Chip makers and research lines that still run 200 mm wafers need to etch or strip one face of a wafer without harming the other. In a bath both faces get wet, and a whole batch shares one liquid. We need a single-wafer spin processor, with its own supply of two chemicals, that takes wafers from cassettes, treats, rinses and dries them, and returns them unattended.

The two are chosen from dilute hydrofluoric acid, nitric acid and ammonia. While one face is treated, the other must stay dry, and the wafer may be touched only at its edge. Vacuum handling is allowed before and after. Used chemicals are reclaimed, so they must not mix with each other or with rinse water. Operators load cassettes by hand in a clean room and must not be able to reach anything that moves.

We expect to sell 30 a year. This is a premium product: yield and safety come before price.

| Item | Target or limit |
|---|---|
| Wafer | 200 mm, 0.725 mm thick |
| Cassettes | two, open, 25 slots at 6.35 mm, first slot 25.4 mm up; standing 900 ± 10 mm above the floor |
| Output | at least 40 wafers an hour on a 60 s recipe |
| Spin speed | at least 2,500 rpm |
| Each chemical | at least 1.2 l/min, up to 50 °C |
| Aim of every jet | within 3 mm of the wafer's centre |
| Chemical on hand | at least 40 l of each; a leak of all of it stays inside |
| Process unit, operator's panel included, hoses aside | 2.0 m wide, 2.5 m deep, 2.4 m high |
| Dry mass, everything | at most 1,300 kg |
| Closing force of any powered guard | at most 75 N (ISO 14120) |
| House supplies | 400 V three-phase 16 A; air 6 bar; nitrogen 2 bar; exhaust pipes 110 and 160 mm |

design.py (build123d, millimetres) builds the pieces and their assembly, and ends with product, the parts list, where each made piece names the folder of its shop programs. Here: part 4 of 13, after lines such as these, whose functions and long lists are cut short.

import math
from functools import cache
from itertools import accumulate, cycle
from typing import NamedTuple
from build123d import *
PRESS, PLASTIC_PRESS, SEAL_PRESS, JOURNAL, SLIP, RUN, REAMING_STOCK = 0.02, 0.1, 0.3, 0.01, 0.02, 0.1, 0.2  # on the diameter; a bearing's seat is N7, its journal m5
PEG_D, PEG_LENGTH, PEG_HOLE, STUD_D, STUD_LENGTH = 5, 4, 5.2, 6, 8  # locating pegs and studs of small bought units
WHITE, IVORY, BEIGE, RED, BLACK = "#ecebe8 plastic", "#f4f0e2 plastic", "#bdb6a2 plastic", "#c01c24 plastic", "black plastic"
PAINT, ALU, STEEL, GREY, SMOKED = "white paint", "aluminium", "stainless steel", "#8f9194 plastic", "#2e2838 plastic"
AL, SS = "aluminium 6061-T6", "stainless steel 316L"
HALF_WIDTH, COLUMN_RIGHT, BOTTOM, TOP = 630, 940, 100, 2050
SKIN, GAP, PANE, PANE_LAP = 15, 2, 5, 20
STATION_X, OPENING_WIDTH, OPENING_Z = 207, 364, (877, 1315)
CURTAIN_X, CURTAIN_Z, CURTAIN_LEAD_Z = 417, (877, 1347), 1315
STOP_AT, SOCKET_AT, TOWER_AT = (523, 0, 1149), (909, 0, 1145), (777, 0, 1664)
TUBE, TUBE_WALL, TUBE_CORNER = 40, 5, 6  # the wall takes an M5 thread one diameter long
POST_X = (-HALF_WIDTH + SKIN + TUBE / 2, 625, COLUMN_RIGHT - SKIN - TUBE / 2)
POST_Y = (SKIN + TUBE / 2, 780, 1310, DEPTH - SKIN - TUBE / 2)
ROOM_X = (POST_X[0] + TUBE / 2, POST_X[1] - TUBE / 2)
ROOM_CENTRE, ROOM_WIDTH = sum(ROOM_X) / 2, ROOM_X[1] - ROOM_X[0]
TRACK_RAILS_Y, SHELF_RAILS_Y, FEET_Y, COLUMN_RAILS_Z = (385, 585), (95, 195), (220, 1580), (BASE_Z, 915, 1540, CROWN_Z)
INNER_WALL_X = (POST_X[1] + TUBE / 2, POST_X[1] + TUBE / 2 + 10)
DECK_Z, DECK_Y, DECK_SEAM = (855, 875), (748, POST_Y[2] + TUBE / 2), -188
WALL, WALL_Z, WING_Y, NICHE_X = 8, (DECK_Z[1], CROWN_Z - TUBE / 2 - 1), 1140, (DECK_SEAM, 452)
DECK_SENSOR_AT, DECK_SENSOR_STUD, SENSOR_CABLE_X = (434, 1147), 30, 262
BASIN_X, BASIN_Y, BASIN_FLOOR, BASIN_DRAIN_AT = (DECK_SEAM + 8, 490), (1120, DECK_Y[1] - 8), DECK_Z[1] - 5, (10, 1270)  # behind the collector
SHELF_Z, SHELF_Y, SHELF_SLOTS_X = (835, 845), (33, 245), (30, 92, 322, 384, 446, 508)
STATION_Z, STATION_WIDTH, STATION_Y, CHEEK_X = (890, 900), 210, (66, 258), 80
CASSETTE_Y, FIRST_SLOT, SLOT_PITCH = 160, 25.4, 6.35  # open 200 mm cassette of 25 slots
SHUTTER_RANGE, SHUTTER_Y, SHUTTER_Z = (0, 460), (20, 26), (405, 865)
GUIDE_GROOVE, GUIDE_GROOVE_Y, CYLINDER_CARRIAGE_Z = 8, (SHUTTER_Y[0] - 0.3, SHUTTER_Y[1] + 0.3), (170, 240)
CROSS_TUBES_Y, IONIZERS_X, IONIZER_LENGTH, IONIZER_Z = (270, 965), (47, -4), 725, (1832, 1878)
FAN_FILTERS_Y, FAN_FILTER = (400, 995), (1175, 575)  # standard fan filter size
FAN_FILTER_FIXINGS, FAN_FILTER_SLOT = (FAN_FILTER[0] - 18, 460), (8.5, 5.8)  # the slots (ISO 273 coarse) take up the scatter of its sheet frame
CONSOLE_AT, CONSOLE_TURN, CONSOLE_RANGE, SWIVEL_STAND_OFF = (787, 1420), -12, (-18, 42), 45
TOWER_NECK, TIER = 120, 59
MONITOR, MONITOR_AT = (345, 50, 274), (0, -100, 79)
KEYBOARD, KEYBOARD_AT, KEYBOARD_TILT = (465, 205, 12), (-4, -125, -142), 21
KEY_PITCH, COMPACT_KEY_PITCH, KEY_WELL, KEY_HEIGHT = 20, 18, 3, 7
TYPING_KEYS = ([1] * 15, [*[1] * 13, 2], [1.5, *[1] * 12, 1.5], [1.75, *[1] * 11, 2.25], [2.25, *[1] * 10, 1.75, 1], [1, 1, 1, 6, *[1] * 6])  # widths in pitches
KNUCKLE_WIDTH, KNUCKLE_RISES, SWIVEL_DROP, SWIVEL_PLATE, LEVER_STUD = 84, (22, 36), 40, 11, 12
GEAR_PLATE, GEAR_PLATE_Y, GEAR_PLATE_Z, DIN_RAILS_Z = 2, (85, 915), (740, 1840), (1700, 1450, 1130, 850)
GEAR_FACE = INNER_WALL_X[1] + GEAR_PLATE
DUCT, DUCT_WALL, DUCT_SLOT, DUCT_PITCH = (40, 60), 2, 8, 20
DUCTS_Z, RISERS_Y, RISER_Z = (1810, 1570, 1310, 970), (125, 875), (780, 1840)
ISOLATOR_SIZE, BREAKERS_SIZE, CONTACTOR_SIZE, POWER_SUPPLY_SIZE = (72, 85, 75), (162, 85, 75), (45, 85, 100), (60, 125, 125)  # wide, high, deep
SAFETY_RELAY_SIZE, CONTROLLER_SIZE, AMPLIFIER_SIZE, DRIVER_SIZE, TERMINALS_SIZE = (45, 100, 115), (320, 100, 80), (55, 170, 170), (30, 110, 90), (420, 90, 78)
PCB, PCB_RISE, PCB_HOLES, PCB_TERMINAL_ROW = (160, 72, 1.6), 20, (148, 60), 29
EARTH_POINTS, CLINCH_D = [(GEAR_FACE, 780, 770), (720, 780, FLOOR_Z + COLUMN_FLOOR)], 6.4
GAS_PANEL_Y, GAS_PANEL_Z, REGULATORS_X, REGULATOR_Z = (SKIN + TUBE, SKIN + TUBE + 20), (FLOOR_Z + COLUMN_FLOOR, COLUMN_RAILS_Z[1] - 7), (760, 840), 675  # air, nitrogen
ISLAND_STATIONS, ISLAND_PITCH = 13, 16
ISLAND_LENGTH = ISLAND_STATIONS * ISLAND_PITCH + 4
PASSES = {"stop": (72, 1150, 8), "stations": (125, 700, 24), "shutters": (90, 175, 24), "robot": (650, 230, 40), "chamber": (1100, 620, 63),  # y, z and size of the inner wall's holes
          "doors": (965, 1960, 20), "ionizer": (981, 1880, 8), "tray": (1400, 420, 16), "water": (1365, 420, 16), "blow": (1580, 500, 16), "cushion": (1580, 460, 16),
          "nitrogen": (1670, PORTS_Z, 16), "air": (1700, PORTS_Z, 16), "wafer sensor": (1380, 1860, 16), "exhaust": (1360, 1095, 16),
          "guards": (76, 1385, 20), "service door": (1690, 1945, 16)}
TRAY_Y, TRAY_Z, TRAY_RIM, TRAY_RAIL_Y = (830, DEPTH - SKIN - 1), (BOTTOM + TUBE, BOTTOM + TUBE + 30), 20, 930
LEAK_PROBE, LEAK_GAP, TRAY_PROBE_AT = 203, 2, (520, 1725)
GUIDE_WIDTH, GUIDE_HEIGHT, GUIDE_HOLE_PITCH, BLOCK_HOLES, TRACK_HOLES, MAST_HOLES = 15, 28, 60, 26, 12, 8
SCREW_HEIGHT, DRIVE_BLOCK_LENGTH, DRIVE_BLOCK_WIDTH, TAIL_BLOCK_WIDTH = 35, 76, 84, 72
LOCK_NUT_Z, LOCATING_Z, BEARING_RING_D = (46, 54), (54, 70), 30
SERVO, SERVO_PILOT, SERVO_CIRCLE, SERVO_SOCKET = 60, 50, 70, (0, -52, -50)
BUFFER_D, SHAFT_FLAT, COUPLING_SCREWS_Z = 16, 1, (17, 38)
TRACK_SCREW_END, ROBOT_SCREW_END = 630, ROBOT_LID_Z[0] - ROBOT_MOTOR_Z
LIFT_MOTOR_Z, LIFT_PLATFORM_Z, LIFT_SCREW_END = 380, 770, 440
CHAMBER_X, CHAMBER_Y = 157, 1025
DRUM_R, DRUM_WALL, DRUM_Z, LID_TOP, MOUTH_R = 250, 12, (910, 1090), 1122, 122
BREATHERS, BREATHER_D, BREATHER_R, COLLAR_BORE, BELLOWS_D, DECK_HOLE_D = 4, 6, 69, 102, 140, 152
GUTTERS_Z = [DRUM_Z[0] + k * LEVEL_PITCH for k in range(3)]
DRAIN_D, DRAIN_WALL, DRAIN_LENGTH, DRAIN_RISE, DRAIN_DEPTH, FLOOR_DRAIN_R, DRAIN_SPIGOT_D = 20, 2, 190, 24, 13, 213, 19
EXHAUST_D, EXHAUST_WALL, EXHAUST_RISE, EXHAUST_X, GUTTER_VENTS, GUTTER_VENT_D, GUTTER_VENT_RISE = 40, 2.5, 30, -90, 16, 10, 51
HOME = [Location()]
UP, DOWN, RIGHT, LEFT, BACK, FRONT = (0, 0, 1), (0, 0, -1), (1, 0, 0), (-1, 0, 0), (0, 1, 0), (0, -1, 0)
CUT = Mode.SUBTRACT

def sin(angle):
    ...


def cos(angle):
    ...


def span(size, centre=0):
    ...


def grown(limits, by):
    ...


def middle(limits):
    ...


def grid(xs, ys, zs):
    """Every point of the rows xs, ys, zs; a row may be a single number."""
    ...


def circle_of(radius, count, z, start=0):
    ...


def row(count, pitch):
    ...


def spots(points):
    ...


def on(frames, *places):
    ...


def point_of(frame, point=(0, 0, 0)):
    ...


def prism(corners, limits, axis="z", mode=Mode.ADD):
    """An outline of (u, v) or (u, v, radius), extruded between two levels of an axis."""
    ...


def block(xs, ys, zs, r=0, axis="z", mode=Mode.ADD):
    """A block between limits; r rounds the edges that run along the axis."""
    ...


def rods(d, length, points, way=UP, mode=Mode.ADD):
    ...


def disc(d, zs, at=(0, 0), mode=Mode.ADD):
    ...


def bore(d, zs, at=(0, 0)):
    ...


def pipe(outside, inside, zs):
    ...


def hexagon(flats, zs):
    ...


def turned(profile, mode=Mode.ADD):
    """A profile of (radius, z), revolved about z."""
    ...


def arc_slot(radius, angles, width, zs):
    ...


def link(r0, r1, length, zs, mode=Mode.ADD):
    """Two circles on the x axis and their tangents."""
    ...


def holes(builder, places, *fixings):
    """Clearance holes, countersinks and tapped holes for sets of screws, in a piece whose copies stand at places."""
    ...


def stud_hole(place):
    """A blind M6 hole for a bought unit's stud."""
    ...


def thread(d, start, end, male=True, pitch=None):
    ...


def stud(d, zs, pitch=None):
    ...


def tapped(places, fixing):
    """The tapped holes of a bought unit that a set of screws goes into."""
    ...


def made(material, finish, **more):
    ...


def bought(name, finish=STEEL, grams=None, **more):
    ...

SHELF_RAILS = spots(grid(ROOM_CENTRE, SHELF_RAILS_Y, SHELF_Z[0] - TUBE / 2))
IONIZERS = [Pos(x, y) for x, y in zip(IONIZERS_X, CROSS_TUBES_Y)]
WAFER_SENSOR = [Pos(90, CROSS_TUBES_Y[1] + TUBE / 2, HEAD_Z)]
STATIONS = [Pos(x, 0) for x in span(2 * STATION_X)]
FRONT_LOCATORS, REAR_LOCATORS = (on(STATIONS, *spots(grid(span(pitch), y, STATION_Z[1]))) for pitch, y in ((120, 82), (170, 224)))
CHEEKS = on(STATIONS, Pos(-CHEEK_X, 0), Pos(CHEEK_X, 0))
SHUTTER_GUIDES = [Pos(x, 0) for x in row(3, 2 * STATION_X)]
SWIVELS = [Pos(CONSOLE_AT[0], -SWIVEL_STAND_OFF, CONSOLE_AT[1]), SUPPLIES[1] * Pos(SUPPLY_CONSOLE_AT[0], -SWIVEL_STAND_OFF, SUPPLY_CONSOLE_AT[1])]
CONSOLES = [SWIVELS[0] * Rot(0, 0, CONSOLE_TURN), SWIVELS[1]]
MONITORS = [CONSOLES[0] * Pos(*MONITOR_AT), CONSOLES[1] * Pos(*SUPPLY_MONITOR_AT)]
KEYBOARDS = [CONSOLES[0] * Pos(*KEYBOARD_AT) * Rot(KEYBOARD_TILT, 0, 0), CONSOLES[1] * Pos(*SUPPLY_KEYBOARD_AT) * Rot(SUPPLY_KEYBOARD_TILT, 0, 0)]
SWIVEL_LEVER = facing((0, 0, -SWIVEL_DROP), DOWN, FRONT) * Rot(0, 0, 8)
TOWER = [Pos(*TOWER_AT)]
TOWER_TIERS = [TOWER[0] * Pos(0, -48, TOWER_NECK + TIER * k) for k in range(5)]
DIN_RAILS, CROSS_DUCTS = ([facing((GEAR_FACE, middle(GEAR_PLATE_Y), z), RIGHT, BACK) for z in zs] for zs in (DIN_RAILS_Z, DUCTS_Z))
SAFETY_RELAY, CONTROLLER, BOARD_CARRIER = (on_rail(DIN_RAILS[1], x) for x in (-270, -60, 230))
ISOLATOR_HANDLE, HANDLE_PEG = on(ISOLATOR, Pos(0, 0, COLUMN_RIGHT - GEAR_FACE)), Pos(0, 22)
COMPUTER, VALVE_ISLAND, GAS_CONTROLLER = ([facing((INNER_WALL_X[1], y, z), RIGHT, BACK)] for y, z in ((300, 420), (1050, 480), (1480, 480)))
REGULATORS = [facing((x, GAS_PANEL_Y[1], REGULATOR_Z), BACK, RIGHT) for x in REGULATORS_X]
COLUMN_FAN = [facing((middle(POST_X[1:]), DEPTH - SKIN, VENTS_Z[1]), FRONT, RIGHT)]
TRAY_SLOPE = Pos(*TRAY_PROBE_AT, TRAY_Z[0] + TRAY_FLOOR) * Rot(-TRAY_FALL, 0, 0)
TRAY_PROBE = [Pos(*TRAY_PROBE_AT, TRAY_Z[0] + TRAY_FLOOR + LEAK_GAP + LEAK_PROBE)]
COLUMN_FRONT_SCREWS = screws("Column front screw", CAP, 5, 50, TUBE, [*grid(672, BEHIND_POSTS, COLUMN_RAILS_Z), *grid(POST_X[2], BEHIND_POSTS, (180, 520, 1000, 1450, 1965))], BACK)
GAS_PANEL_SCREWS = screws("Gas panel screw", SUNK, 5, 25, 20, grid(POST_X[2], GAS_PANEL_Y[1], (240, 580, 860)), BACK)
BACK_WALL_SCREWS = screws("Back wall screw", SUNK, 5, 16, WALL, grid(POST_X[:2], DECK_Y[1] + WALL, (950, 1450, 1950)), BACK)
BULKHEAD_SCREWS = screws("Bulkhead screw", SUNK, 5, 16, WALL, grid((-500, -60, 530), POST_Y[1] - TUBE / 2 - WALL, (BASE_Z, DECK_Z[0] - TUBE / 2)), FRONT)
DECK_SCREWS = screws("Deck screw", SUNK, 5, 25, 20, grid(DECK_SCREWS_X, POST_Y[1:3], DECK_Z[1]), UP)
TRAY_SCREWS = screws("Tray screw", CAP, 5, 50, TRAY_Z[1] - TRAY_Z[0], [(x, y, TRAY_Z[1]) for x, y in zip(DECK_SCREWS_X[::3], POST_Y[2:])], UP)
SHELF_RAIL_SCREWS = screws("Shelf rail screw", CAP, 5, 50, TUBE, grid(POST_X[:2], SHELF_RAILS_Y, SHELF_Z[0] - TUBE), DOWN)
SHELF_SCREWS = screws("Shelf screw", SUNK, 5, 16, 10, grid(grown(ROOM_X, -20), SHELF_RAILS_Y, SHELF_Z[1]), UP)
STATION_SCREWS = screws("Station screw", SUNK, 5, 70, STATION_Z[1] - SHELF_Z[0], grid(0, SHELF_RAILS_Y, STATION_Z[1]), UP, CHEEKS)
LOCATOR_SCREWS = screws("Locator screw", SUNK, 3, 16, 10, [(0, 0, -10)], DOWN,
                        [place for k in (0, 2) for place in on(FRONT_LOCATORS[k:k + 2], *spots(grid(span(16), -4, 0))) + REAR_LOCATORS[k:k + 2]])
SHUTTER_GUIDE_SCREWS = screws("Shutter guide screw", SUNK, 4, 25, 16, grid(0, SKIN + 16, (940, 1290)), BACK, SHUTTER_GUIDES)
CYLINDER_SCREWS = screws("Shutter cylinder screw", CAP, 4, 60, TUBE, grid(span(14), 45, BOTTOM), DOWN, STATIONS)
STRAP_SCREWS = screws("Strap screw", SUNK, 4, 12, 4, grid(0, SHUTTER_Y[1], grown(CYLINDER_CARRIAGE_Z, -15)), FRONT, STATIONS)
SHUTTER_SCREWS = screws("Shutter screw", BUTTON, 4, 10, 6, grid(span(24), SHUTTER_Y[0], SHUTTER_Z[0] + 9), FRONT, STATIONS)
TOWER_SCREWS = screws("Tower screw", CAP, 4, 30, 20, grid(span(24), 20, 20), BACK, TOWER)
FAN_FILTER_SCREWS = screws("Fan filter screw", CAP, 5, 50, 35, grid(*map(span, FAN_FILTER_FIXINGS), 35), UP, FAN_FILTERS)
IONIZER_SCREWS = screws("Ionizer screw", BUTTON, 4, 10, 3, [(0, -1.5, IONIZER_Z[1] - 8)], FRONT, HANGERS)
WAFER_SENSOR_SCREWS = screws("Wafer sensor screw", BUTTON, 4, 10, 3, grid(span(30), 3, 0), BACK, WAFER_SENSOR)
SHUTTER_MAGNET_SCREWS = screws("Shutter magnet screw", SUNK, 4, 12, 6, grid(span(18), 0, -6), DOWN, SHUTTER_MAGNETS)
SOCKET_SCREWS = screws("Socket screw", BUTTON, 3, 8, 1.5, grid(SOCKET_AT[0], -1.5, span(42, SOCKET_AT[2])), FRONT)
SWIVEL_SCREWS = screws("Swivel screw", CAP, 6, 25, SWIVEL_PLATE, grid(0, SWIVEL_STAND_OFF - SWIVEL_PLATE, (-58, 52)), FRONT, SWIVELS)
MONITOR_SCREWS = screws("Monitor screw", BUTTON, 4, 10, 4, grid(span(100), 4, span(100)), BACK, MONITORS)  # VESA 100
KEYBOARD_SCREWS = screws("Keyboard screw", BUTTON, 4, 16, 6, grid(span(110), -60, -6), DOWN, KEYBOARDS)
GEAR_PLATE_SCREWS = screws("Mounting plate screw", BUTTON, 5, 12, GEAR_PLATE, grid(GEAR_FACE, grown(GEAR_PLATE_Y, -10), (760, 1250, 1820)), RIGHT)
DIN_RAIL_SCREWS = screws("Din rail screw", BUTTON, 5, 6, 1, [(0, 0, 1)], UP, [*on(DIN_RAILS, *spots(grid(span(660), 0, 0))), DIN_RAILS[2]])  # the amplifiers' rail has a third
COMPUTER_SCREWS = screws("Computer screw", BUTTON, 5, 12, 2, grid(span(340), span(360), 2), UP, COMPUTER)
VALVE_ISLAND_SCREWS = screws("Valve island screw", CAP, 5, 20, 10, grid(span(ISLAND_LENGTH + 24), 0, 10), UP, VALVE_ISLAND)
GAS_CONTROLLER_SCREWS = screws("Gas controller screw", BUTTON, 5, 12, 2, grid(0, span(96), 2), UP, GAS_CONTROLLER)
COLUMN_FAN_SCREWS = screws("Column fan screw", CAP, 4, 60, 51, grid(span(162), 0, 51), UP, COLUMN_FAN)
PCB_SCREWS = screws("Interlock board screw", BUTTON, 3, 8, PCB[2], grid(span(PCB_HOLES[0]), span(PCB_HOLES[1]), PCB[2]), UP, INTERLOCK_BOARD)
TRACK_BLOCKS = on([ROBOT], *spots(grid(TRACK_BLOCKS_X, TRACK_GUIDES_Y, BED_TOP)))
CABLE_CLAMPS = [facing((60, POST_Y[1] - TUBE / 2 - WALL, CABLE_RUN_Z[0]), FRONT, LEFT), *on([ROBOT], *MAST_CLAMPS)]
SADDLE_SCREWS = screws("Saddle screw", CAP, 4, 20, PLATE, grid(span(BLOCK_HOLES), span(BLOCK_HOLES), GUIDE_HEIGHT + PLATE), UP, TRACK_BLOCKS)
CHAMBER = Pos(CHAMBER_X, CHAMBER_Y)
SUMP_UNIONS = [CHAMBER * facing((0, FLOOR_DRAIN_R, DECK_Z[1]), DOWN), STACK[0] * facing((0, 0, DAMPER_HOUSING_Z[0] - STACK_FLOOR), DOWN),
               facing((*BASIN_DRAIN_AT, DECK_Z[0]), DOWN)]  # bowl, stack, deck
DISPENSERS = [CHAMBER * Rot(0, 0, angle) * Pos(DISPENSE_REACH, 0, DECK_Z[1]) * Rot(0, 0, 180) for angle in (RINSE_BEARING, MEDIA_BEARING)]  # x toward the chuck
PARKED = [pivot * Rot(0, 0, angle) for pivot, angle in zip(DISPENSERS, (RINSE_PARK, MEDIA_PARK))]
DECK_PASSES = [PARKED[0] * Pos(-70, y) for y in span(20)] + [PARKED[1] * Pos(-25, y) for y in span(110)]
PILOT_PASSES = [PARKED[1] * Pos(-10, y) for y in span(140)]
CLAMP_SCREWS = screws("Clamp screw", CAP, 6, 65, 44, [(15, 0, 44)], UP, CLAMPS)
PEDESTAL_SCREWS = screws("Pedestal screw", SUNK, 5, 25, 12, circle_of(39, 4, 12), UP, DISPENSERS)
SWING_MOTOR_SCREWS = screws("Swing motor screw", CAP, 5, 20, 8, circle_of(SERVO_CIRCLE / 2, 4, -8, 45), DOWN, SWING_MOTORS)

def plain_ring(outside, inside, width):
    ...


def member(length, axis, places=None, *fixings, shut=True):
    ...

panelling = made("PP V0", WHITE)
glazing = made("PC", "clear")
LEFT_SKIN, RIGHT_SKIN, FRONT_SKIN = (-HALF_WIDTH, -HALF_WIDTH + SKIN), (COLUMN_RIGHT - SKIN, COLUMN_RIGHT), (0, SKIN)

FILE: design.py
# ======== Clean room: decks, air, stations and shutters ========
@made("PVC", SMOKED)
def make_back_wall():
    with BuildPart() as p:
        block(grown(ROOM_X, TUBE - 1), (DECK_Y[1], DECK_Y[1] + WALL), (DECK_Z[0], WALL_Z[1]))
        rods(DRAIN_D + 1, WALL, grid(CHAMBER_X, DECK_Y[1], [z + DRAIN_RISE for z in GUTTERS_Z]), BACK, CUT)
        rods(EXHAUST_D + 1, WALL, grid(CHAMBER_X + EXHAUST_X, DECK_Y[1], [z + EXHAUST_RISE for z in GUTTERS_Z]), BACK, CUT)
        rods(8.5, WALL, [(SENSOR_CABLE_X, DECK_Y[1], PASSES["wafer sensor"][1])], BACK, CUT)
        holes(p, HOME, BACK_WALL_SCREWS)
    return p.part


@made("PVC", SMOKED)
def make_niche_wall():
    return plain_plate(span(WALL), (WING_Y + WALL, DECK_Y[1]), WALL_Z)


@made("PVC", SMOKED)
def make_wing_wall():
    return plain_plate((ROOM_X[0] + 1, NICHE_X[0]), (WING_Y, WING_Y + WALL), WALL_Z)


@made("PVC", SMOKED)
def make_narrow_wing_wall():
    return plain_plate((NICHE_X[1], ROOM_X[1] - 1), (WING_Y, WING_Y + WALL), WALL_Z)


@bought("capacitive leak sensor 24 V in a PP case, M12 with bonded FKM seal", BLACK, 25, material="PP", threads=stud(12, (0, -DECK_SENSOR_STUD)))
def make_deck_sensor():
    with BuildPart() as p:
        turned([(0, -DECK_SENSOR_STUD), (6, -DECK_SENSOR_STUD), (6, 0), (8, 0), (8, 35), (6, 37), (0, 37)])
        hexagon(17, (0, 8))
    return p.part


@made("PVC", "#8a8886 plastic")
def make_bulkhead():
    face = POST_Y[1] - TUBE / 2
    with BuildPart() as p:
        block(grown(ROOM_X, -1), (face - WALL, face), (BOTTOM, DECK_Z[0]))
        stud_hole(CABLE_CLAMPS[0])
        holes(p, HOME, BULKHEAD_SCREWS)
    return p.part


@made("PP V0", "#dcd6d4 plastic")
def make_deck():
    """Under the valves and tubes it is sunk to a drained basin, with the leak sensor in it. Collector, clamp, pedestals and the tubes' holes stand on islands."""
    (left, right), (front, back) = BASIN_X, BASIN_Y
    pads = [PARKED[0] * Pos(-66, 0), *on(PARKED[1:], *spots(grid(-17, span(124), 0)))]
    with BuildPart() as p:
        block((DECK_SEAM, ROOM_X[1] - 1), DECK_Y, DECK_Z)
        with BuildSketch(Plane.XY.offset(BASIN_FLOOR)) as basin:
            Polygon((left, front), (right, front), (right, back), (left + 60, back), (left, back - 60), align=None)
            for radius, places in ((DRUM_R + 8, [CHAMBER]), (50, DISPENSERS), (26, CLAMP_SCREWS.places), (20, pads)):
                with Locations(*[tuple(point_of(place)[:2]) for place in places]):
                    Circle(radius, mode=CUT)
            offset(amount=-5)
            offset(amount=5)
        extrude(amount=DECK_Z[1] - BASIN_FLOOR, mode=CUT)
        bore(DECK_HOLE_D, DECK_Z, (CHAMBER_X, CHAMBER_Y))
        rods(36, 20, [point_of(pivot) for pivot in DISPENSERS], DOWN, CUT)
        rods(6.5, 20, [point_of(place) for place in DECK_PASSES], DOWN, CUT)
        rods(8.5, 20, [point_of(place) for place in PILOT_PASSES], DOWN, CUT)
        rods(40, 20, [point_of(SUMP_UNIONS[0])], DOWN, CUT)
        bore(12, DECK_Z, DECK_SENSOR_AT)  # M12
        bore(20, DECK_Z, BASIN_DRAIN_AT)  # M20 x 1.5
        holes(p, HOME, DECK_SCREWS, CLAMP_SCREWS, PEDESTAL_SCREWS, SWING_MOTOR_SCREWS)
    return p.part


@panelling
def make_deck_cover():
    with BuildPart() as p:
        block((ROOM_X[0] + 1, DECK_SEAM - 1), DECK_Y, DECK_Z)
        holes(p, HOME, DECK_SCREWS)
    return p.part

@panelling
def make_drip_tray():
    """Lies on three rails. Its floor falls to the rear, where 0.3 l wets the probe."""
    xs, ys = grown(ROOM_X, -55), grown(TRAY_Y, -TRAY_RIM)
    with BuildPart() as p:
        block(grown(ROOM_X, -1), TRAY_Y, TRAY_Z)
        with BuildSketch(Plane(TRAY_SLOPE)):
            with Locations((middle(xs) - TRAY_PROBE_AT[0], middle(ys) - TRAY_PROBE_AT[1])):
                RectangleRounded(xs[1] - xs[0], ys[1] - ys[0], 20)
        extrude(amount=TRAY_Z[1] - TRAY_Z[0], mode=CUT)
        holes(p, HOME, TRAY_SCREWS)
    return p.part


@bought("low fan filter unit 1175 x 575 with U15 PTFE filter and lit face, 230 V 150 W", "#fbfbfb paint", 22000)
def make_fan_filter():
    with BuildPart() as p:
        block(span(FAN_FILTER[0]), span(FAN_FILTER[1]), (0, 35))
        block(span(FAN_FILTER[0] - 40), span(FAN_FILTER[1] - 40), (-50, 0), 6)
        block(span(700), (-80, 270), (35, 120), 20)
        bore(250, (112, 120), (0, 95))
        with BuildSketch():
            with GridLocations(*FAN_FILTER_FIXINGS, 2, 2):
                SlotOverall(*FAN_FILTER_SLOT)
        extrude(amount=FAN_FILTER_SCREWS.grip, mode=CUT)
    return p.part


@bought("ionizer bar 725, 24 V 8 W", "#f0e4c8 plastic", 750, threads=tapped(IONIZERS, IONIZER_SCREWS))
def make_ionizer():
    low, high = IONIZER_Z
    with BuildPart() as p:
        prism([(1.5, high, 2), (1.5, low, 12), (31.5, low, 12), (31.5, high, 2)], span(IONIZER_LENGTH), "x")
        for x in span(IONIZER_LENGTH):
            block(span(10, x), (0, 33), grown(IONIZER_Z, 2), 8, "x")
        rods(12, 5, grid(row(6, 125), 16.5, low + 2), DOWN)
        holes(p, IONIZERS[:1], IONIZER_SCREWS)
    return p.part


@bought("reflex wafer sensor 24 V on its bracket", "#e4e0d2 plastic", 180)
def make_wafer_sensor():
    with BuildPart() as p:
        prism([(0, 10), (3, 10), (3, -30), (21, -30), (21, -85), (18, -85), (18, -33), (0, -33)], span(50), "x")
        block(span(66), (18, 60), (-106, -85), 3)
        holes(p, WAFER_SENSOR, WAFER_SENSOR_SCREWS)
    return p.part


@made("stainless steel 304", STEEL)
def make_shelf_rail():
    return member(ROOM_WIDTH + 2 * TUBE - 2, "x", SHELF_RAILS, SHELF_RAIL_SCREWS, SHELF_SCREWS, STATION_SCREWS, shut=False)


@made("PP V0", "#cfccc8 plastic")
def make_shelf():
    """Slotted, so that the clean air falls past the cassettes."""
    with BuildPart() as p:
        block(grown(ROOM_X, -1), SHELF_Y, SHELF_Z)
        for x in span(2 * STATION_X):
            block(span(2 * CHEEK_X + 16, x), (STATION_Y[0] + 2, SHELF_Y[1] + 10), SHELF_Z, 5, mode=CUT)
        with BuildSketch(Plane.XY.offset(SHELF_Z[0])):
            with Locations(*[(side * x, 140) for side in (-1, 1) for x in SHELF_SLOTS_X]):
                RectangleRounded(32, 170, 12)
        extrude(amount=10, mode=CUT)
        holes(p, HOME, SHELF_SCREWS)
    return p.part


@made(AL, ALU)
def make_station_cheek():
    with BuildPart() as p:
        block(span(12), grown(SHELF_RAILS_Y, 20), (SHELF_Z[0], STATION_Z[0]))
        holes(p, CHEEKS[:1], STATION_SCREWS)
    return p.part


@made(AL, "#c4bcb8 paint")
def make_station_plate():
    """Takes an open 200 mm cassette on its H-bar end, 900 over the floor; the bar lies on the plate and presses the plunger."""
    front, back = STATION_Y
    half = [(85, front), (STATION_WIDTH / 2, front + 28), (STATION_WIDTH / 2, back, 4), (52, back, 4), (52, 172, 6)]
    with BuildPart() as p:
        prism(half + [(-x, *rest) for x, *rest in reversed(half)], STATION_Z)
        bore(8, STATION_Z, (0, CASSETTE_Y))
        holes(p, STATIONS[:1], STATION_SCREWS, LOCATOR_SCREWS)
    return p.part


@made("acetal (POM)", RED)
def make_front_locator():
    """A foot rail of the cassette drops into its notch, down to the plate, and is stopped sideways and to the front."""
    with BuildPart() as p:
        block(span(25), span(18), (0, 15), 4)
        block(span(11), (0, 18), (0, 15), 3, mode=CUT)
        holes(p, FRONT_LOCATORS[:1], LOCATOR_SCREWS)
    return p.part


@made("acetal (POM)", RED)
def make_rear_locator():
    """Its cone leads the cassette forward into the front locators, and stops it toward the robot."""
    with BuildPart() as p:
        turned([(0, 0), (7, 0), (7, 8), (4, 11), (0, 11)])
        holes(p, REAR_LOCATORS[:1], LOCATOR_SCREWS)
    return p.part


@bought("plunger switch M8 with lock nut, 24 V", RED, 15, threads=stud(8, (0, -30)))
def make_cassette_switch():
    underside = STATION_Z[0] - STATION_Z[1]
    with BuildPart() as p:
        disc(8, (-30, 0))
        disc(6, (0, 4))
        hexagon(13, (underside - 4, underside))
    return p.part


@made("HDPE", WHITE)
def make_shutter_guide():
    zs = (SHUTTER_Z[0] - 5, SHUTTER_Z[1] + SHUTTER_RANGE[1] + 20)
    with BuildPart() as p:
        block(span(40), (SKIN, SKIN + 16), zs)
        for x in span(40):
            block(span(2 * GUIDE_GROOVE, x), GUIDE_GROOVE_Y, zs, mode=CUT)
        rods(7, 16, [(0, SKIN, CURTAIN_LEAD_Z)], BACK, CUT)  # for the light curtain's lead
        holes(p, SHUTTER_GUIDES[:1], SHUTTER_GUIDE_SCREWS)
    return p.part


@glazing
def make_shutter():
    with BuildPart() as p:
        block(span(2 * STATION_X - 25), SHUTTER_Y, SHUTTER_Z, 4, "y")
        holes(p, STATIONS[:1], SHUTTER_SCREWS, SHUTTER_MAGNET_SCREWS)
    return p.part


@made("stainless steel 304", STEEL)
def make_shutter_strap():
    with BuildPart() as p:
        block(span(40), (SHUTTER_Y[1], SHUTTER_Y[1] + 4), (CYLINDER_CARRIAGE_Z[0], SHUTTER_Z[0] + 18))
        holes(p, STATIONS[:1], SHUTTER_SCREWS, STRAP_SCREWS)
    return p.part


SHUTTER_UNIT = "rodless air cylinder 16 x 460 with two reed switches and check valves"


@bought(SHUTTER_UNIT, ALU, 720, threads=tapped(STATIONS, CYLINDER_SCREWS))
def make_shutter_cylinder():
    run = (CYLINDER_CARRIAGE_Z[0], CYLINDER_CARRIAGE_Z[1] + SHUTTER_RANGE[1])
    with BuildPart() as p:
        block(span(26), (38, 64), grown(run, 30), 3)
        bore(16, run, (0, 51))
        block(span(4), (38, 51), run, mode=CUT)
        holes(p, STATIONS[:1], CYLINDER_SCREWS)
    return p.part


@bought(SHUTTER_UNIT, ALU, 90, threads=tapped(STATIONS, STRAP_SCREWS))
def make_shutter_piston():
    with BuildPart() as p:
        block(span(26), (SHUTTER_Y[1] + 4, 38 - RUN), CYLINDER_CARRIAGE_Z)
        block(span(4 - RUN), (37, 51), CYLINDER_CARRIAGE_Z)
        disc(16 - RUN, CYLINDER_CARRIAGE_Z, (0, 51))
        holes(p, STATIONS[:1], STRAP_SCREWS)
    return p.part


# ======== Stop buttons, signal tower and consoles ========
@bought("emergency stop legend disc 60", "#e6c419 plastic", 4)
def make_stop_legend():
    return plain_ring(60, 22.3, 1)


@bought("emergency stop mushroom button 22 mm, two break contacts, 24 V", "#dc2430 plastic", 60, threads=stud(22, (0, -20), 1.5))
def make_stop_button():
    with BuildPart() as p:
        turned([(0, -45), (11, -45), (11, 1), (15, 1), (15, 12), (12, 12), (12, 18), (18, 18), (18, 27), (15, 31), (8, 33), (0, 33)])
    return p.part


@bought("ring nut M22 x 1.5 for control units", BLACK, 3, threads=[thread(22, (0, 0, 0), (0, 0, -6), False, 1.5)])
def make_control_nut():
    with BuildPart() as p:
        pipe(29, 22, (-6, 0))
    return p.part


TOWER_UNIT = "signal tower 40, four LED tiers, 24 V 5 W, with wall bracket"


@bought(TOWER_UNIT, "#e6e3d4 plastic", 260, threads=tapped(TOWER, TOWER_SCREWS))
def make_tower_body():
    with BuildPart() as p:
        prism([(-22.5, 0), (-22.5, -70.5, 22), (22.5, -70.5, 22), (22.5, 0)], (0, 41))
        disc(20, (41, TOWER_NECK + 4 * TIER + 1), (0, -48))
        disc(41, (64, TOWER_NECK), (0, -48))
        prism([(x, y - 48) for x, y, _ in circle_of(15, 6, 0)], (56, 64))  # the pole's lock nut
        rods(41, 6, [point_of(TOWER[0].inverse() * tier) for tier in TOWER_TIERS])
        holes(p, TOWER, TOWER_SCREWS)
    return p.part


def tower_lens():
    with BuildPart() as p:
        pipe(41, 20, (6, TIER))
        with Locations(*grid(0, 0, [middle((6, TIER)) + z for z in row(6, 7.5)])):  # prism rings
            add(plain_ring(42, 40, 0.8), mode=CUT)
    return p.part


@bought(TOWER_UNIT, "#0f4c9a plastic", 35)
def make_blue_tier():
    return tower_lens()


@bought(TOWER_UNIT, "#10a850 plastic", 35)
def make_green_tier():
    return tower_lens()


@bought(TOWER_UNIT, "#ee8a10 plastic", 35)
def make_amber_tier():
    return tower_lens()


@bought(TOWER_UNIT, "#d21c28 plastic", 35)
def make_red_tier():
    return tower_lens()


SWIVEL_UNIT = "wall swivel arm for monitor (VESA 100) and keyboard, with friction torque hinge"


def lever_thread(place):
    return [thread(8, point_of(place), point_of(place, (0, 0, -LEVER_STUD - 2)), False)]


@bought("adjustable clamping lever 63 with M8 stud", BLACK, 45, threads=stud(8, (0, -LEVER_STUD)))
def make_clamping_lever():
    with BuildPart() as p:
        turned([(0, -LEVER_STUD), (4, -LEVER_STUD), (4, 0), (6.5, 0), (6.5, 8), (9.5, 8), (8, 28), (0, 30)])
        prism([(0, 14), (63, 28, 3), (63, 36, 3), (0, 27)], span(11), "y")
    return p.part


@bought(SWIVEL_UNIT, "#a9adb3 paint", 450, threads=lever_thread(SWIVEL_LEVER))
def make_swivel_base():
    with BuildPart() as p:
        block(span(40), (SWIVEL_STAND_OFF - SWIVEL_PLATE, SWIVEL_STAND_OFF), (-70, 64), 4, "y")
        block(span(24), (0, SWIVEL_STAND_OFF), (-SWIVEL_DROP, -2))
        disc(48, (-SWIVEL_DROP, 10 - SWIVEL_DROP))
        disc(44, (-SWIVEL_DROP, 0))
        bore(8, (-SWIVEL_DROP, LEVER_STUD + 2 - SWIVEL_DROP))  # M8
        disc(20, (0, 38))
        disc(48, (30 + RUN, 38))
        disc(4, (0, 4), (17, 0))
        holes(p, SWIVELS[:1], SWIVEL_SCREWS)
    return p.part


def swivel_arm(k, monitor_at, keyboard_at, tilt, swing, lever=None):
    x, y, z = monitor_at
    pad = [(keyboard_at[1] + u * cos(tilt) - v * sin(tilt), keyboard_at[2] + u * sin(tilt) + v * cos(tilt)) for u, v in ((0, 0), (-100, 0), (-100, -6), (0, -6))]
    with BuildPart() as p:
        disc(44, (0, 30))
        prism([(-14, 0), (14, 0), (14, y + 2), (-14, y + 2)] if x == 0 else [(-10, 12), (10, -12), (x + 30, y + 2), (x - 10, y + 2)], (2, 28))
        block(span(70, x), (y, y + 14), (min(pad[3][1] - 6, 2), z + 30), 3)
        block(span(120, x), (y, y + 4), span(120, z), 6, "y")
        rods(18, KNUCKLE_WIDTH, [(x - KNUCKLE_WIDTH / 2, y + 4, keyboard_at[2] + KNUCKLE_RISES[k])], RIGHT)
        if lever:
            rods(8, LEVER_STUD + 2, [point_of(lever)], LEFT, CUT)  # M8
        prism([pad[0], pad[3], (y + 7, pad[3][1] - 6), (y + 7, pad[0][1])], span(60, x), "x")
        prism(pad, span(140, keyboard_at[0]), "x")
        bore(20 + RUN, (0, 30))
        arc_slot(17, (-swing[1], -swing[0]), 4.05, (0, 5))
        holes(p, [CONSOLES[k]], MONITOR_SCREWS, KEYBOARD_SCREWS)
    return p.part


@bought(SWIVEL_UNIT, "#a9adb3 paint", 1200)
def make_console_arm():
    return swivel_arm(0, MONITOR_AT, KEYBOARD_AT, KEYBOARD_TILT, CONSOLE_RANGE)


MONITOR_UNIT = "LCD monitor 15 inch, 230 V 25 W, VESA 100"


@bought(MONITOR_UNIT, "#d9dde2 plastic", 2200, threads=tapped(MONITORS, MONITOR_SCREWS))
def make_monitor():
    width, depth, height = MONITOR
    with BuildPart() as p:
        block(span(width), (-depth, -depth + 24), span(height), 6, "y")
        fillet(p.faces().sort_by(Axis.Y)[0].edges(), 3)
        block(span(width - 70), (-depth + 24, 0), span(height - 70), 20, "y")
        block(span(316), (-depth, -depth + 5), span(246, 3), mode=CUT)
        block(span(100, 10), (-depth + 6, -depth + 20), (-height / 2 - 9, -height / 2), 3)
        rods(5, 2, grid([10 + x for x in row(7, 13)], -depth + 6, -height / 2 - 4.5), FRONT)  # buttons
        holes(p, MONITORS[:1], MONITOR_SCREWS)
    return p.part


@bought(MONITOR_UNIT, "#66787e plastic", 800)
def make_screen():
    with BuildPart() as p:
        block(span(316), (-MONITOR[1] + 3, -MONITOR[1] + 5), span(246, 3))
    return p.part


def keys(left, top, z, pitch, rows):
    """A well with rows of tapered keys."""
    block(grown((left, left + pitch * sum(rows[0])), 1), grown((top - pitch * len(rows), top), 1), (z - KEY_WELL, z), 2, mode=CUT)
    with BuildSketch(Plane.XY.offset(z - KEY_WELL)) as caps:
        for k, widths in enumerate(rows):
            for width, right in zip(widths, accumulate(widths)):
                with Locations((left + pitch * (right - width / 2), top - pitch * (k + 0.5))):
                    Rectangle(width * pitch - 1, pitch - 1)
    extrude(caps.sketch, amount=KEY_HEIGHT, taper=15)


KEYBOARD_UNIT = "cleanroom keyboard with trackball, USB 5 V"


@bought(KEYBOARD_UNIT, "#f6f6f4 plastic", 1100, threads=tapped(KEYBOARDS, KEYBOARD_SCREWS))
def make_keyboard():
    width, depth, height = KEYBOARD
    with BuildPart() as p:
        block(span(width), (-depth, 0), (0, height), 6)
        fillet(p.faces().sort_by(Axis.Z)[-1].edges(), 3)
        keys(-207, -20, height, KEY_PITCH, TYPING_KEYS)
        keys(112, -20, height, KEY_PITCH, [[1] * 4] * len(TYPING_KEYS))
        holes(p, KEYBOARDS[:1], KEYBOARD_SCREWS)
    return p.part


def trackball(buttons):
    with BuildPart() as p:
        with Locations((0, 0, -1)):
            Sphere(10)
        split(bisect_by=Plane.XY)
        disc(30 if buttons else 24, (0, 3))
        if buttons:
            rods(15, 3, grid(span(43), 0, 0))
    return p.part


@bought(KEYBOARD_UNIT, "#3a3a3c plastic", 40)
def make_trackball():
    return trackball(True)


@bought("panel socket for keyboard, USB", "#4a423e plastic", 15)
def make_keyboard_socket():
    with BuildPart() as p:
        block(span(22), (-1.5, 0), span(34), 2, "y")
        block(span(8), (-1.5, 0), span(50), 3, "y")
        block(span(19), (0, 13), span(29), 4, "y")
        holes(p, [Pos(*SOCKET_AT)], SOCKET_SCREWS)
    return p.part


# ======== Electrical column ========
@made("galvanised steel DX51D", "zinc steel")
def make_mounting_plate():
    with BuildPart() as p:
        block((INNER_WALL_X[1], GEAR_FACE), GEAR_PLATE_Y, GEAR_PLATE_Z, 5, "x")
        rods(CLINCH_D, GEAR_PLATE, EARTH_POINTS[:1], LEFT, CUT)
        holes(p, HOME, GEAR_PLATE_SCREWS, DIN_RAIL_SCREWS)
    return p.part


@bought("CLINCH M5", "zinc steel")
def make_earth_nut():
    with BuildPart() as p:
        disc(8.7, (0, 2))
        pipe(CLINCH_D, 5, (-0.9, 2))
    return p.part


@bought("rubber grommet for a 14 mm hole", "black rubber", 2, material="rubber EPDM")
def make_grommet():
    with BuildPart() as p:
        disc(18, (0, 2))
        pipe(14.4, 6, (-5, 2))
    return p.part


def top_hat(length, place, fixing):
    half = [(13.5, 0), (13.5, 6.5), (17.5, 6.5), (17.5, 7.5), (12.5, 7.5), (12.5, 1)]
    with BuildPart() as p:
        prism(half + [(-y, z) for y, z in reversed(half)], span(length), "x")
        holes(p, [place], fixing)
    return p.part


@bought("top-hat rail EN 60715 35 x 7.5 x 690", "zinc steel", 230)
def make_din_rail():
    return top_hat(690, DIN_RAILS[2], DIN_RAIL_SCREWS)


def duct(length, branches=()):
    """Slotted trunking with its lid; the fingers are broken out where another duct meets it."""
    width, depth = DUCT
    slots = [x for x in row(2 * int(length / DUCT_PITCH / 2) + 1, DUCT_PITCH) if all(abs(x - branch) > DUCT_PITCH for branch in branches)]
    with BuildPart() as p:
        block(span(length), span(width), (0, depth))
        block(span(length), span(width - 2 * DUCT_WALL), (DUCT_WALL, depth - DUCT_WALL), mode=CUT)
        with Locations(*grid(slots, 0, depth / 2)):
            Box(DUCT_SLOT, width, depth - 14, mode=CUT)
        for x in branches:
            block(span(width + DUCT_SLOT, x), span(width), span(depth - 14, depth / 2), mode=CUT)
    return p.part


@bought("self-adhesive slotted PVC trunking 40 x 60 x 710 with lid", GREY, 330, material="PVC")
def make_cross_duct():
    return duct(RISERS_Y[1] - RISERS_Y[0] - DUCT[0])


@bought("self-adhesive slotted PVC trunking 40 x 60 x 1060 with lid", GREY, 480, material="PVC")
def make_riser_duct():
    return duct(RISER_Z[1] - RISER_Z[0], [z - middle(RISER_Z) for z in DUCTS_Z])


def rail_clip(width, outline):
    """A section of (y, z) over a clip for the 35 mm top-hat rail, mirrored about the rail."""
    half = [(17.5, 7.5), (17.5, 6.5), (15, 6.5), (15, 4), *outline]
    prism(half + [(-y, z) for y, z in reversed(half)], span(width), "x")


def rail_unit(size, poles, toggles=False, shaft=0, sockets=0):
    """A case with a row of terminal screws on each ledge, and what it has on its face."""
    width, height, depth = size
    ledge, xs = 0.7 * depth, row(poles, width / poles)
    with BuildPart() as p:
        rail_clip(width, [(height / 2, 4), (height / 2, ledge), (0.3 * height, ledge), (0.3 * height, depth)])
        rods(6, 3, grid(xs, span(0.8 * height), ledge), DOWN, CUT)
        if toggles:
            with Locations(*grid(xs, 6, depth + 4)):
                Box(12, 8, 8)
        if shaft:
            disc(24, (depth, depth + 16))
            block(span(6), span(6), (depth, shaft))
        if sockets:
            with Locations(*grid(0, row(sockets, 22), depth)):
                Box(16, 14, 16, mode=CUT)
    return p.part


@bought("isolator switch 400 V 25 A, four poles, with shrouded inlet, door shaft and rail clip", GREY, 310)
def make_isolator():
    return rail_unit(ISOLATOR_SIZE, 4, shaft=RIGHT_SKIN[0] - GEAR_FACE)


@bought("padlockable door-coupling handle for a 6 mm isolator shaft, 22 mm centre mounting", RED, 85, threads=stud(22, (0, -25), 1.5))
def make_isolator_handle():
    """Its coupling lets the door open only with the isolator off."""
    with BuildPart() as p:
        block(span(64), span(64), (0, 8), 5)
        disc(22, (-25, 0))
        rods(PEG_D, PEG_LENGTH, [point_of(HANDLE_PEG)], DOWN)
        block(span(7.5), span(7.5), (-25, -12), mode=CUT)
        disc(50, (8, 16))
        block(span(12), span(60), (16, 36), 4)
        rods(8, 12, grid(-6, row(3, 16), 26), RIGHT, CUT)  # for three padlocks
    return p.part


@bought("bank of circuit breakers 400 V 10 A, nine poles, with rail clip", WHITE, 1080)
def make_breakers():
    return rail_unit(BREAKERS_SIZE, 9, toggles=True)


@bought("safety contactor 400 V 18 A, four poles, coil 24 V, with rail clip", GREY, 480)
def make_contactor():
    return rail_unit(CONTACTOR_SIZE, 5)


@bought("power supply 230 V to 24 V 10 A, with rail clip", ALU, 1000)
def make_power_supply():
    return rail_unit(POWER_SUPPLY_SIZE, 4)


@bought("safety relay 24 V, two channels, instant and 3 s delayed contacts, with rail clip", "#e6c419 plastic", 220)
def make_safety_relay():
    return rail_unit(SAFETY_RELAY_SIZE, 4)


@bought("safety controller 24 V, twelve inputs, six outputs and standstill monitor, with rail clip", "#e6c419 plastic", 260)
def make_guard_controller():
    return rail_unit(SAFETY_RELAY_SIZE, 5, sockets=1)


@bought("braking resistor 80 ohm 100 W in a touch-proof cage, with thermal switch and rail clip", ALU, 550)
def make_braking_resistor():
    """Takes the chuck's 1 kJ at each stop."""
    return rail_unit(POWER_SUPPLY_SIZE, 2)


@bought("machine controller 24 V with 64 inputs and outputs, with rail clip", GREY, 1200)
def make_controller():
    return rail_unit(CONTROLLER_SIZE, 16, sockets=2)


@bought("servo amplifier 230 V to 750 W with safe torque off, with rail clip", BLACK, 1100)
def make_servo_amplifier():
    return rail_unit(AMPLIFIER_SIZE, 4, sockets=3)


@bought("stepper driver 24 V 3 A, with rail clip", BLACK, 200)
def make_stepper_driver():
    return rail_unit(DRIVER_SIZE, 3, sockets=1)


@bought("terminal block 400 V, 80 three-level poles 2.5 mm2 with earth terminals, with rail clip", GREY, 1400)
def make_terminals():
    return rail_unit(TERMINALS_SIZE, 21)


@bought("polyamide carrier for a 160 x 72 card, with rail clip", "#2f7d4f plastic", 90, threads=tapped(BOARD_CARRIER, PCB_SCREWS))
def make_board_carrier():
    length, width, _ = PCB
    with BuildPart() as p:
        rail_clip(length, [(width / 2 + 2, 4), (width / 2 + 2, PCB_RISE), (width / 2 - 2, PCB_RISE), (width / 2 - 2, 11)])
        rods(7, PCB_RISE - 11, grid(span(PCB_HOLES[0]), span(PCB_HOLES[1]), 11))
        holes(p, BOARD_CARRIER, PCB_SCREWS)
    return p.part


@made("FR4", "#17643a plastic")
def make_interlock_board():
    """Puts the leak relay, the stop buttons and the guard switches in series, in two channels, and shows where the chain is open."""
    with BuildPart() as p:
        block(span(PCB[0]), span(PCB[1]), (0, PCB[2]))
        rods(3.2, PCB[2], grid(span(PCB_HOLES[0]), span(PCB_HOLES[1]), 0), mode=CUT)
    return p.part


@bought("ring terminal M5 for 2.5 mm2 earth wire", "zinc steel", 2, material="copper")
def make_earth_lug():
    with BuildPart() as p:
        link(5.5, 2.5, 14, (0, 1))
        rods(5, 9, [(9, 0, 3)], RIGHT)
        bore(5.3, (0, 1))
    return p.part


@bought("axial fan 172 x 150 x 51, 24 V 12 W", BLACK, 760)
def make_column_fan():
    """Blows room air in, so that the column stands above the wet room's pressure."""
    with BuildPart() as p:
        pipe(172, 144, (0, 51))
        block(span(172), span(150), (0, 51), mode=Mode.INTERSECT)
        disc(64, (4, 51))
        block(span(150), span(8), (46, 51))
        with Locations(*[Rot(0, 0, 72 * k) * Pos(48, 0, 24) * Rot(35, 0, 0) for k in range(5)]):
            Box(40, 36, 2)
        holes(p, COLUMN_FAN, COLUMN_FAN_SCREWS)
    return p.part


@panelling
def make_gas_panel():
    """Walls the room behind the narrow door off from the live column; only the two regulators' knobs come through it."""
    front, back = GAS_PANEL_Y
    with BuildPart() as p:
        block((INNER_WALL_X[1], POST_X[2] + TUBE / 2 - 1), GAS_PANEL_Y, GAS_PANEL_Z)
        block((POST_X[2] - TUBE / 2 - 1, POST_X[2] + TUBE), GAS_PANEL_Y, (BOTTOM, BOTTOM + TUBE + 1), 5, "y", mode=CUT)  # round the base rail
        rods(36, back - front, [point_of(regulator) for regulator in REGULATORS], FRONT, CUT)  # M36 x 1.5
        rods(10, back - front, [at for at in map(point_of, COLUMN_FRONT_SCREWS.places) if GAS_PANEL_Z[0] < at[2] < GAS_PANEL_Z[1]], BACK, CUT)  # over screw heads on the post
        holes(p, HOME, GAS_PANEL_SCREWS)
    return p.part


@bought("panel pressure regulator 0.5 to 8 bar with filter and a gauge in its knob, neck M36 x 1.5", "#c9c7c0 plastic", 380, threads=stud(36, (0, -SKIN), 1.5))
def make_regulator():
    with BuildPart() as p:
        turned([(0, -52), (13, -52), (13, -55), (16, -55), (16, -SKIN), (18, -SKIN), (18, 0), (0, 0)])
        block(span(53), span(53), (0, 50), 8)
        rods(15, 10, grid(span(24), 0, 50))
    return p.part


@bought("nitrogen mass flow controller, two channels to 200 l/min, 24 V 8 W", "#b9bcc0 paint", 1600)
def make_gas_controller():
    with BuildPart() as p:
        block(span(40), span(112), (0, 2), 4)
        block(span(100), span(80), (0, 36))
        block(span(80), span(76), (36, 125), 4)
        rods(16, 120, grid(-60, span(40), 20), RIGHT)
        holes(p, GAS_CONTROLLER, GAS_CONTROLLER_SCREWS)
    return p.part


@panelling
def make_probe_bracket():
    x, y, top = point_of(TRAY_PROBE[0])
    with BuildPart() as p:
        prism([(INNER_WALL_X[0], y - 85), (INNER_WALL_X[0], y - 15), (x - 20, y + 20, 10), (x - 20, y - 20, 10)], (top - SKIN, top))
        bore(12, (top - SKIN, top), (x, y))  # M12
    return p.part


@bought("optical leak sensor 24 V in a PFA probe, M12", IVORY, 60, material="PFA", threads=stud(12, (0, -20)))
def make_leak_sensor():
    with BuildPart() as p:
        turned([(0, -LEAK_PROBE), (4.5, 4.5 - LEAK_PROBE), (4.5, -20), (6, -20), (6, 20), (0, 20)])
        hexagon(17, (0, 6))
    return p.part


@bought("industrial computer 230 V 250 W, wall mounting", "#c9c7c0 paint", 9000)
def make_computer():
    with BuildPart() as p:
        block(span(400), span(380), (0, 2))
        block(span(400), span(330), (2, 180), 4)
        holes(p, COMPUTER, COMPUTER_SCREWS)
    return p.part


@bought("valve island, ten 5/2 valves and three normally-on vacuum ejectors with vacuum switches, 24 V 12 W", GREY, 2050)
def make_valve_island():
    with BuildPart() as p:
        block(span(ISLAND_LENGTH + 44), span(90), (0, 10), 4)
        block(span(ISLAND_LENGTH), span(90), (10, 35))
        with Locations(*grid(row(ISLAND_STATIONS, ISLAND_PITCH), 0, 52)):
            Box(15, 80, 34)
        holes(p, VALVE_ISLAND, VALVE_ISLAND_SCREWS)
    return p.part


# ======== Ball screw stages ========
def guide_section(length, play=0.0, mode=Mode.ADD):
    half = [(7.5, 0), (7.5, 5), (5.5, 7), (5.5, 9), (7.5, 11), (7.5, 15 + play)]
    prism([(y + play, z) for y, z in half] + [(-y - play, z) for y, z in reversed(half)], span(length), "x", mode)


def guide_length(count):
    return count * GUIDE_HOLE_PITCH - 20


def guide_rail(count):
    with BuildPart() as p:
        guide_section(guide_length(count))
        rods(4.5, 10, grid(row(count, GUIDE_HOLE_PITCH), 0, 0), mode=CUT)
        rods(7.5, 5, grid(row(count, GUIDE_HOLE_PITCH), 0, 10), mode=CUT)
    return p.part


@bought("linear guide rail size 15 x 700", grams=1010)
def make_track_guide():
    return guide_rail(TRACK_HOLES)


@bought("linear guide rail size 15 x 460", grams=670)
def make_mast_guide():
    return guide_rail(MAST_HOLES)


@bought("linear guide block size 15 with wipers, cleanroom grease", grams=180, threads=tapped(TRACK_BLOCKS, SADDLE_SCREWS))
def make_guide_block():
    with BuildPart() as p:
        block(span(40), span(34), (4.3, GUIDE_HEIGHT))
        block(span(61), span(33), (4.8, GUIDE_HEIGHT - 1))
        guide_section(61, RUN / 2, CUT)
        holes(p, TRACK_BLOCKS[:1], SADDLE_SCREWS)
    return p.part


@bought("stop buffer 16 x 40 with M8 stud", BLACK, 35, threads=stud(8, (0, -12)))
def make_buffer():
    with BuildPart() as p:
        disc(BUFFER_D, (0, 40))
        disc(8, (-12, 0))
    return p.part


def servo_case(length, pilot=SERVO_PILOT, shaft=14):
    """60 mm servo flange: pilot 50, four holes on a circle of 70, shaft 14."""
    with BuildPart() as p:
        block(span(SERVO), span(SERVO), (-length, 0), 3)
        with Locations(*grid(span(SERVO), span(SERVO), -8)):
            Box(21, 21, length, align=(Align.CENTER, Align.CENTER, Align.MAX), mode=CUT)
        disc(pilot - RUN / 2, (0, 3))
        rods(18, 24, [SERVO_SOCKET], BACK)
        rods(5.5, 8, circle_of(SERVO_CIRCLE / 2, 4, -8, 45), mode=CUT)
        bore(shaft + RUN, (-60, 3))
    return p.part


def shaft_flat(d, z):
    block(span(d), (-d / 2, SHAFT_FLAT - d / 2), span(16, z), mode=CUT)


def servo_shaft():
    with BuildPart() as p:
        disc(14, (-60, 25))
        shaft_flat(14, COUPLING_SCREWS_Z[0])
    return p.part


TRACK_SERVO = "AC servo motor 230 V 200 W 0.64 N m 3000 rpm with absolute encoder, flange 60"
LIFT_SERVO = "AC servo motor 230 V 200 W 0.64 N m 3000 rpm with absolute encoder and 24 V brake, flange 60"


@bought(TRACK_SERVO, "black paint", 900)
def make_track_motor_case():
    return servo_case(95)


@bought(TRACK_SERVO, grams=100)
def make_track_motor_shaft():
    return servo_shaft()


@bought(LIFT_SERVO, "black paint", 1400)
def make_lift_motor_case():
    return servo_case(120)


@bought(LIFT_SERVO, grams=100)
def make_lift_motor_shaft():
    return servo_shaft()

@bought("bellows coupling 30 x 35 with set screw hubs, bores 14 and 12", ALU, 45, threads=[thread(4, (0, -15, z), (0, -7, z), False) for z in COUPLING_SCREWS_Z])
def make_coupling():
    with BuildPart() as p:
        pipe(30, 12, (10, 45))
        bore(14, (10, 26))
        rods(4, 16, grid(0, 0, COUPLING_SCREWS_Z), FRONT, CUT)
    return p.part


def ball_screw(end):
    with BuildPart() as p:
        disc(12, (30, LOCATING_Z[0]))
        disc(12 + JOURNAL, (LOCATING_Z[0], end + 8))
        disc(16, (LOCATING_Z[1], end))
        shaft_flat(12, COUPLING_SCREWS_Z[1])
    return p.part


def ball_nut():
    with BuildPart() as p:
        disc(48, (0, 10))
        disc(28, (10, 42))
        bore(16 + RUN, (0, 42))
        rods(5.5, 10, circle_of(19, 4, 0, 45), mode=CUT)
    return p.part


TRACK_SET, ROBOT_SET, LIFT_SET = (f"ball screw 16 x {lead}, {end - 22} long, with flange nut" for lead, end in ((10, TRACK_SCREW_END), (5, ROBOT_SCREW_END), (5, LIFT_SCREW_END)))


@bought(TRACK_SET, grams=880, threads=stud(12, LOCK_NUT_Z, 1))
def make_track_ball_screw():
    return ball_screw(TRACK_SCREW_END)


@bought(TRACK_SET, grams=190)
def make_track_ball_nut():
    return ball_nut()


@bought(ROBOT_SET, grams=570, threads=stud(12, LOCK_NUT_Z, 1))
def make_robot_ball_screw():
    return ball_screw(ROBOT_SCREW_END)


@bought(ROBOT_SET, grams=190)
def make_robot_ball_nut():
    return ball_nut()


@bought(LIFT_SET, grams=420, threads=stud(12, LOCK_NUT_Z, 1))
def make_lift_ball_screw():
    return ball_screw(LIFT_SCREW_END)


@bought(LIFT_SET, grams=190)
def make_lift_ball_nut():
    return ball_nut()


@bought("BEARING 6001")
def make_screw_bearing_inner():
    return plain_ring(17.1, 12, 8)


@bought("BEARING 6001")
def make_screw_bearing_outer():
    return plain_ring(28, 17.3, 8)


def slotted_nut(d, outside, nose, zs):
    """Its nose, at the upper end, bears on a bearing's inner ring only."""
    with BuildPart() as p:
        turned([(d / 2, zs[0]), (outside / 2, zs[0]), (outside / 2, zs[1] - 2), (nose / 2, zs[1]), (d / 2, zs[1])])
        with Locations((0, 0, middle(zs))):
            with PolarLocations(outside / 2, 4):
                Box(4, 4, zs[1] - zs[0], mode=CUT)
    return p.part


@bought("self-locking slotted nut M12 x 1", grams=12, threads=[thread(12, *grid(0, 0, LOCK_NUT_Z), False, 1)])
def make_screw_nut():
    return slotted_nut(12, 21, 17, LOCK_NUT_Z)


@made("stainless steel 303", STEEL, threads=stud(BEARING_RING_D, (LOCATING_Z[1], DRIVE_BLOCK_LENGTH), 1))
def make_bearing_ring():
    """Screws in on M30 x 1 and clamps both outer rings; a pin spanner turns it."""
    with BuildPart() as p:
        pipe(BEARING_RING_D, 17, (LOCATING_Z[1], DRIVE_BLOCK_LENGTH))
        bore(23, (LOCATING_Z[1], LOCATING_Z[1] + 1))
        rods(2.5, 3, grid(span(23), 0, DRIVE_BLOCK_LENGTH), DOWN, CUT)
    return p.part
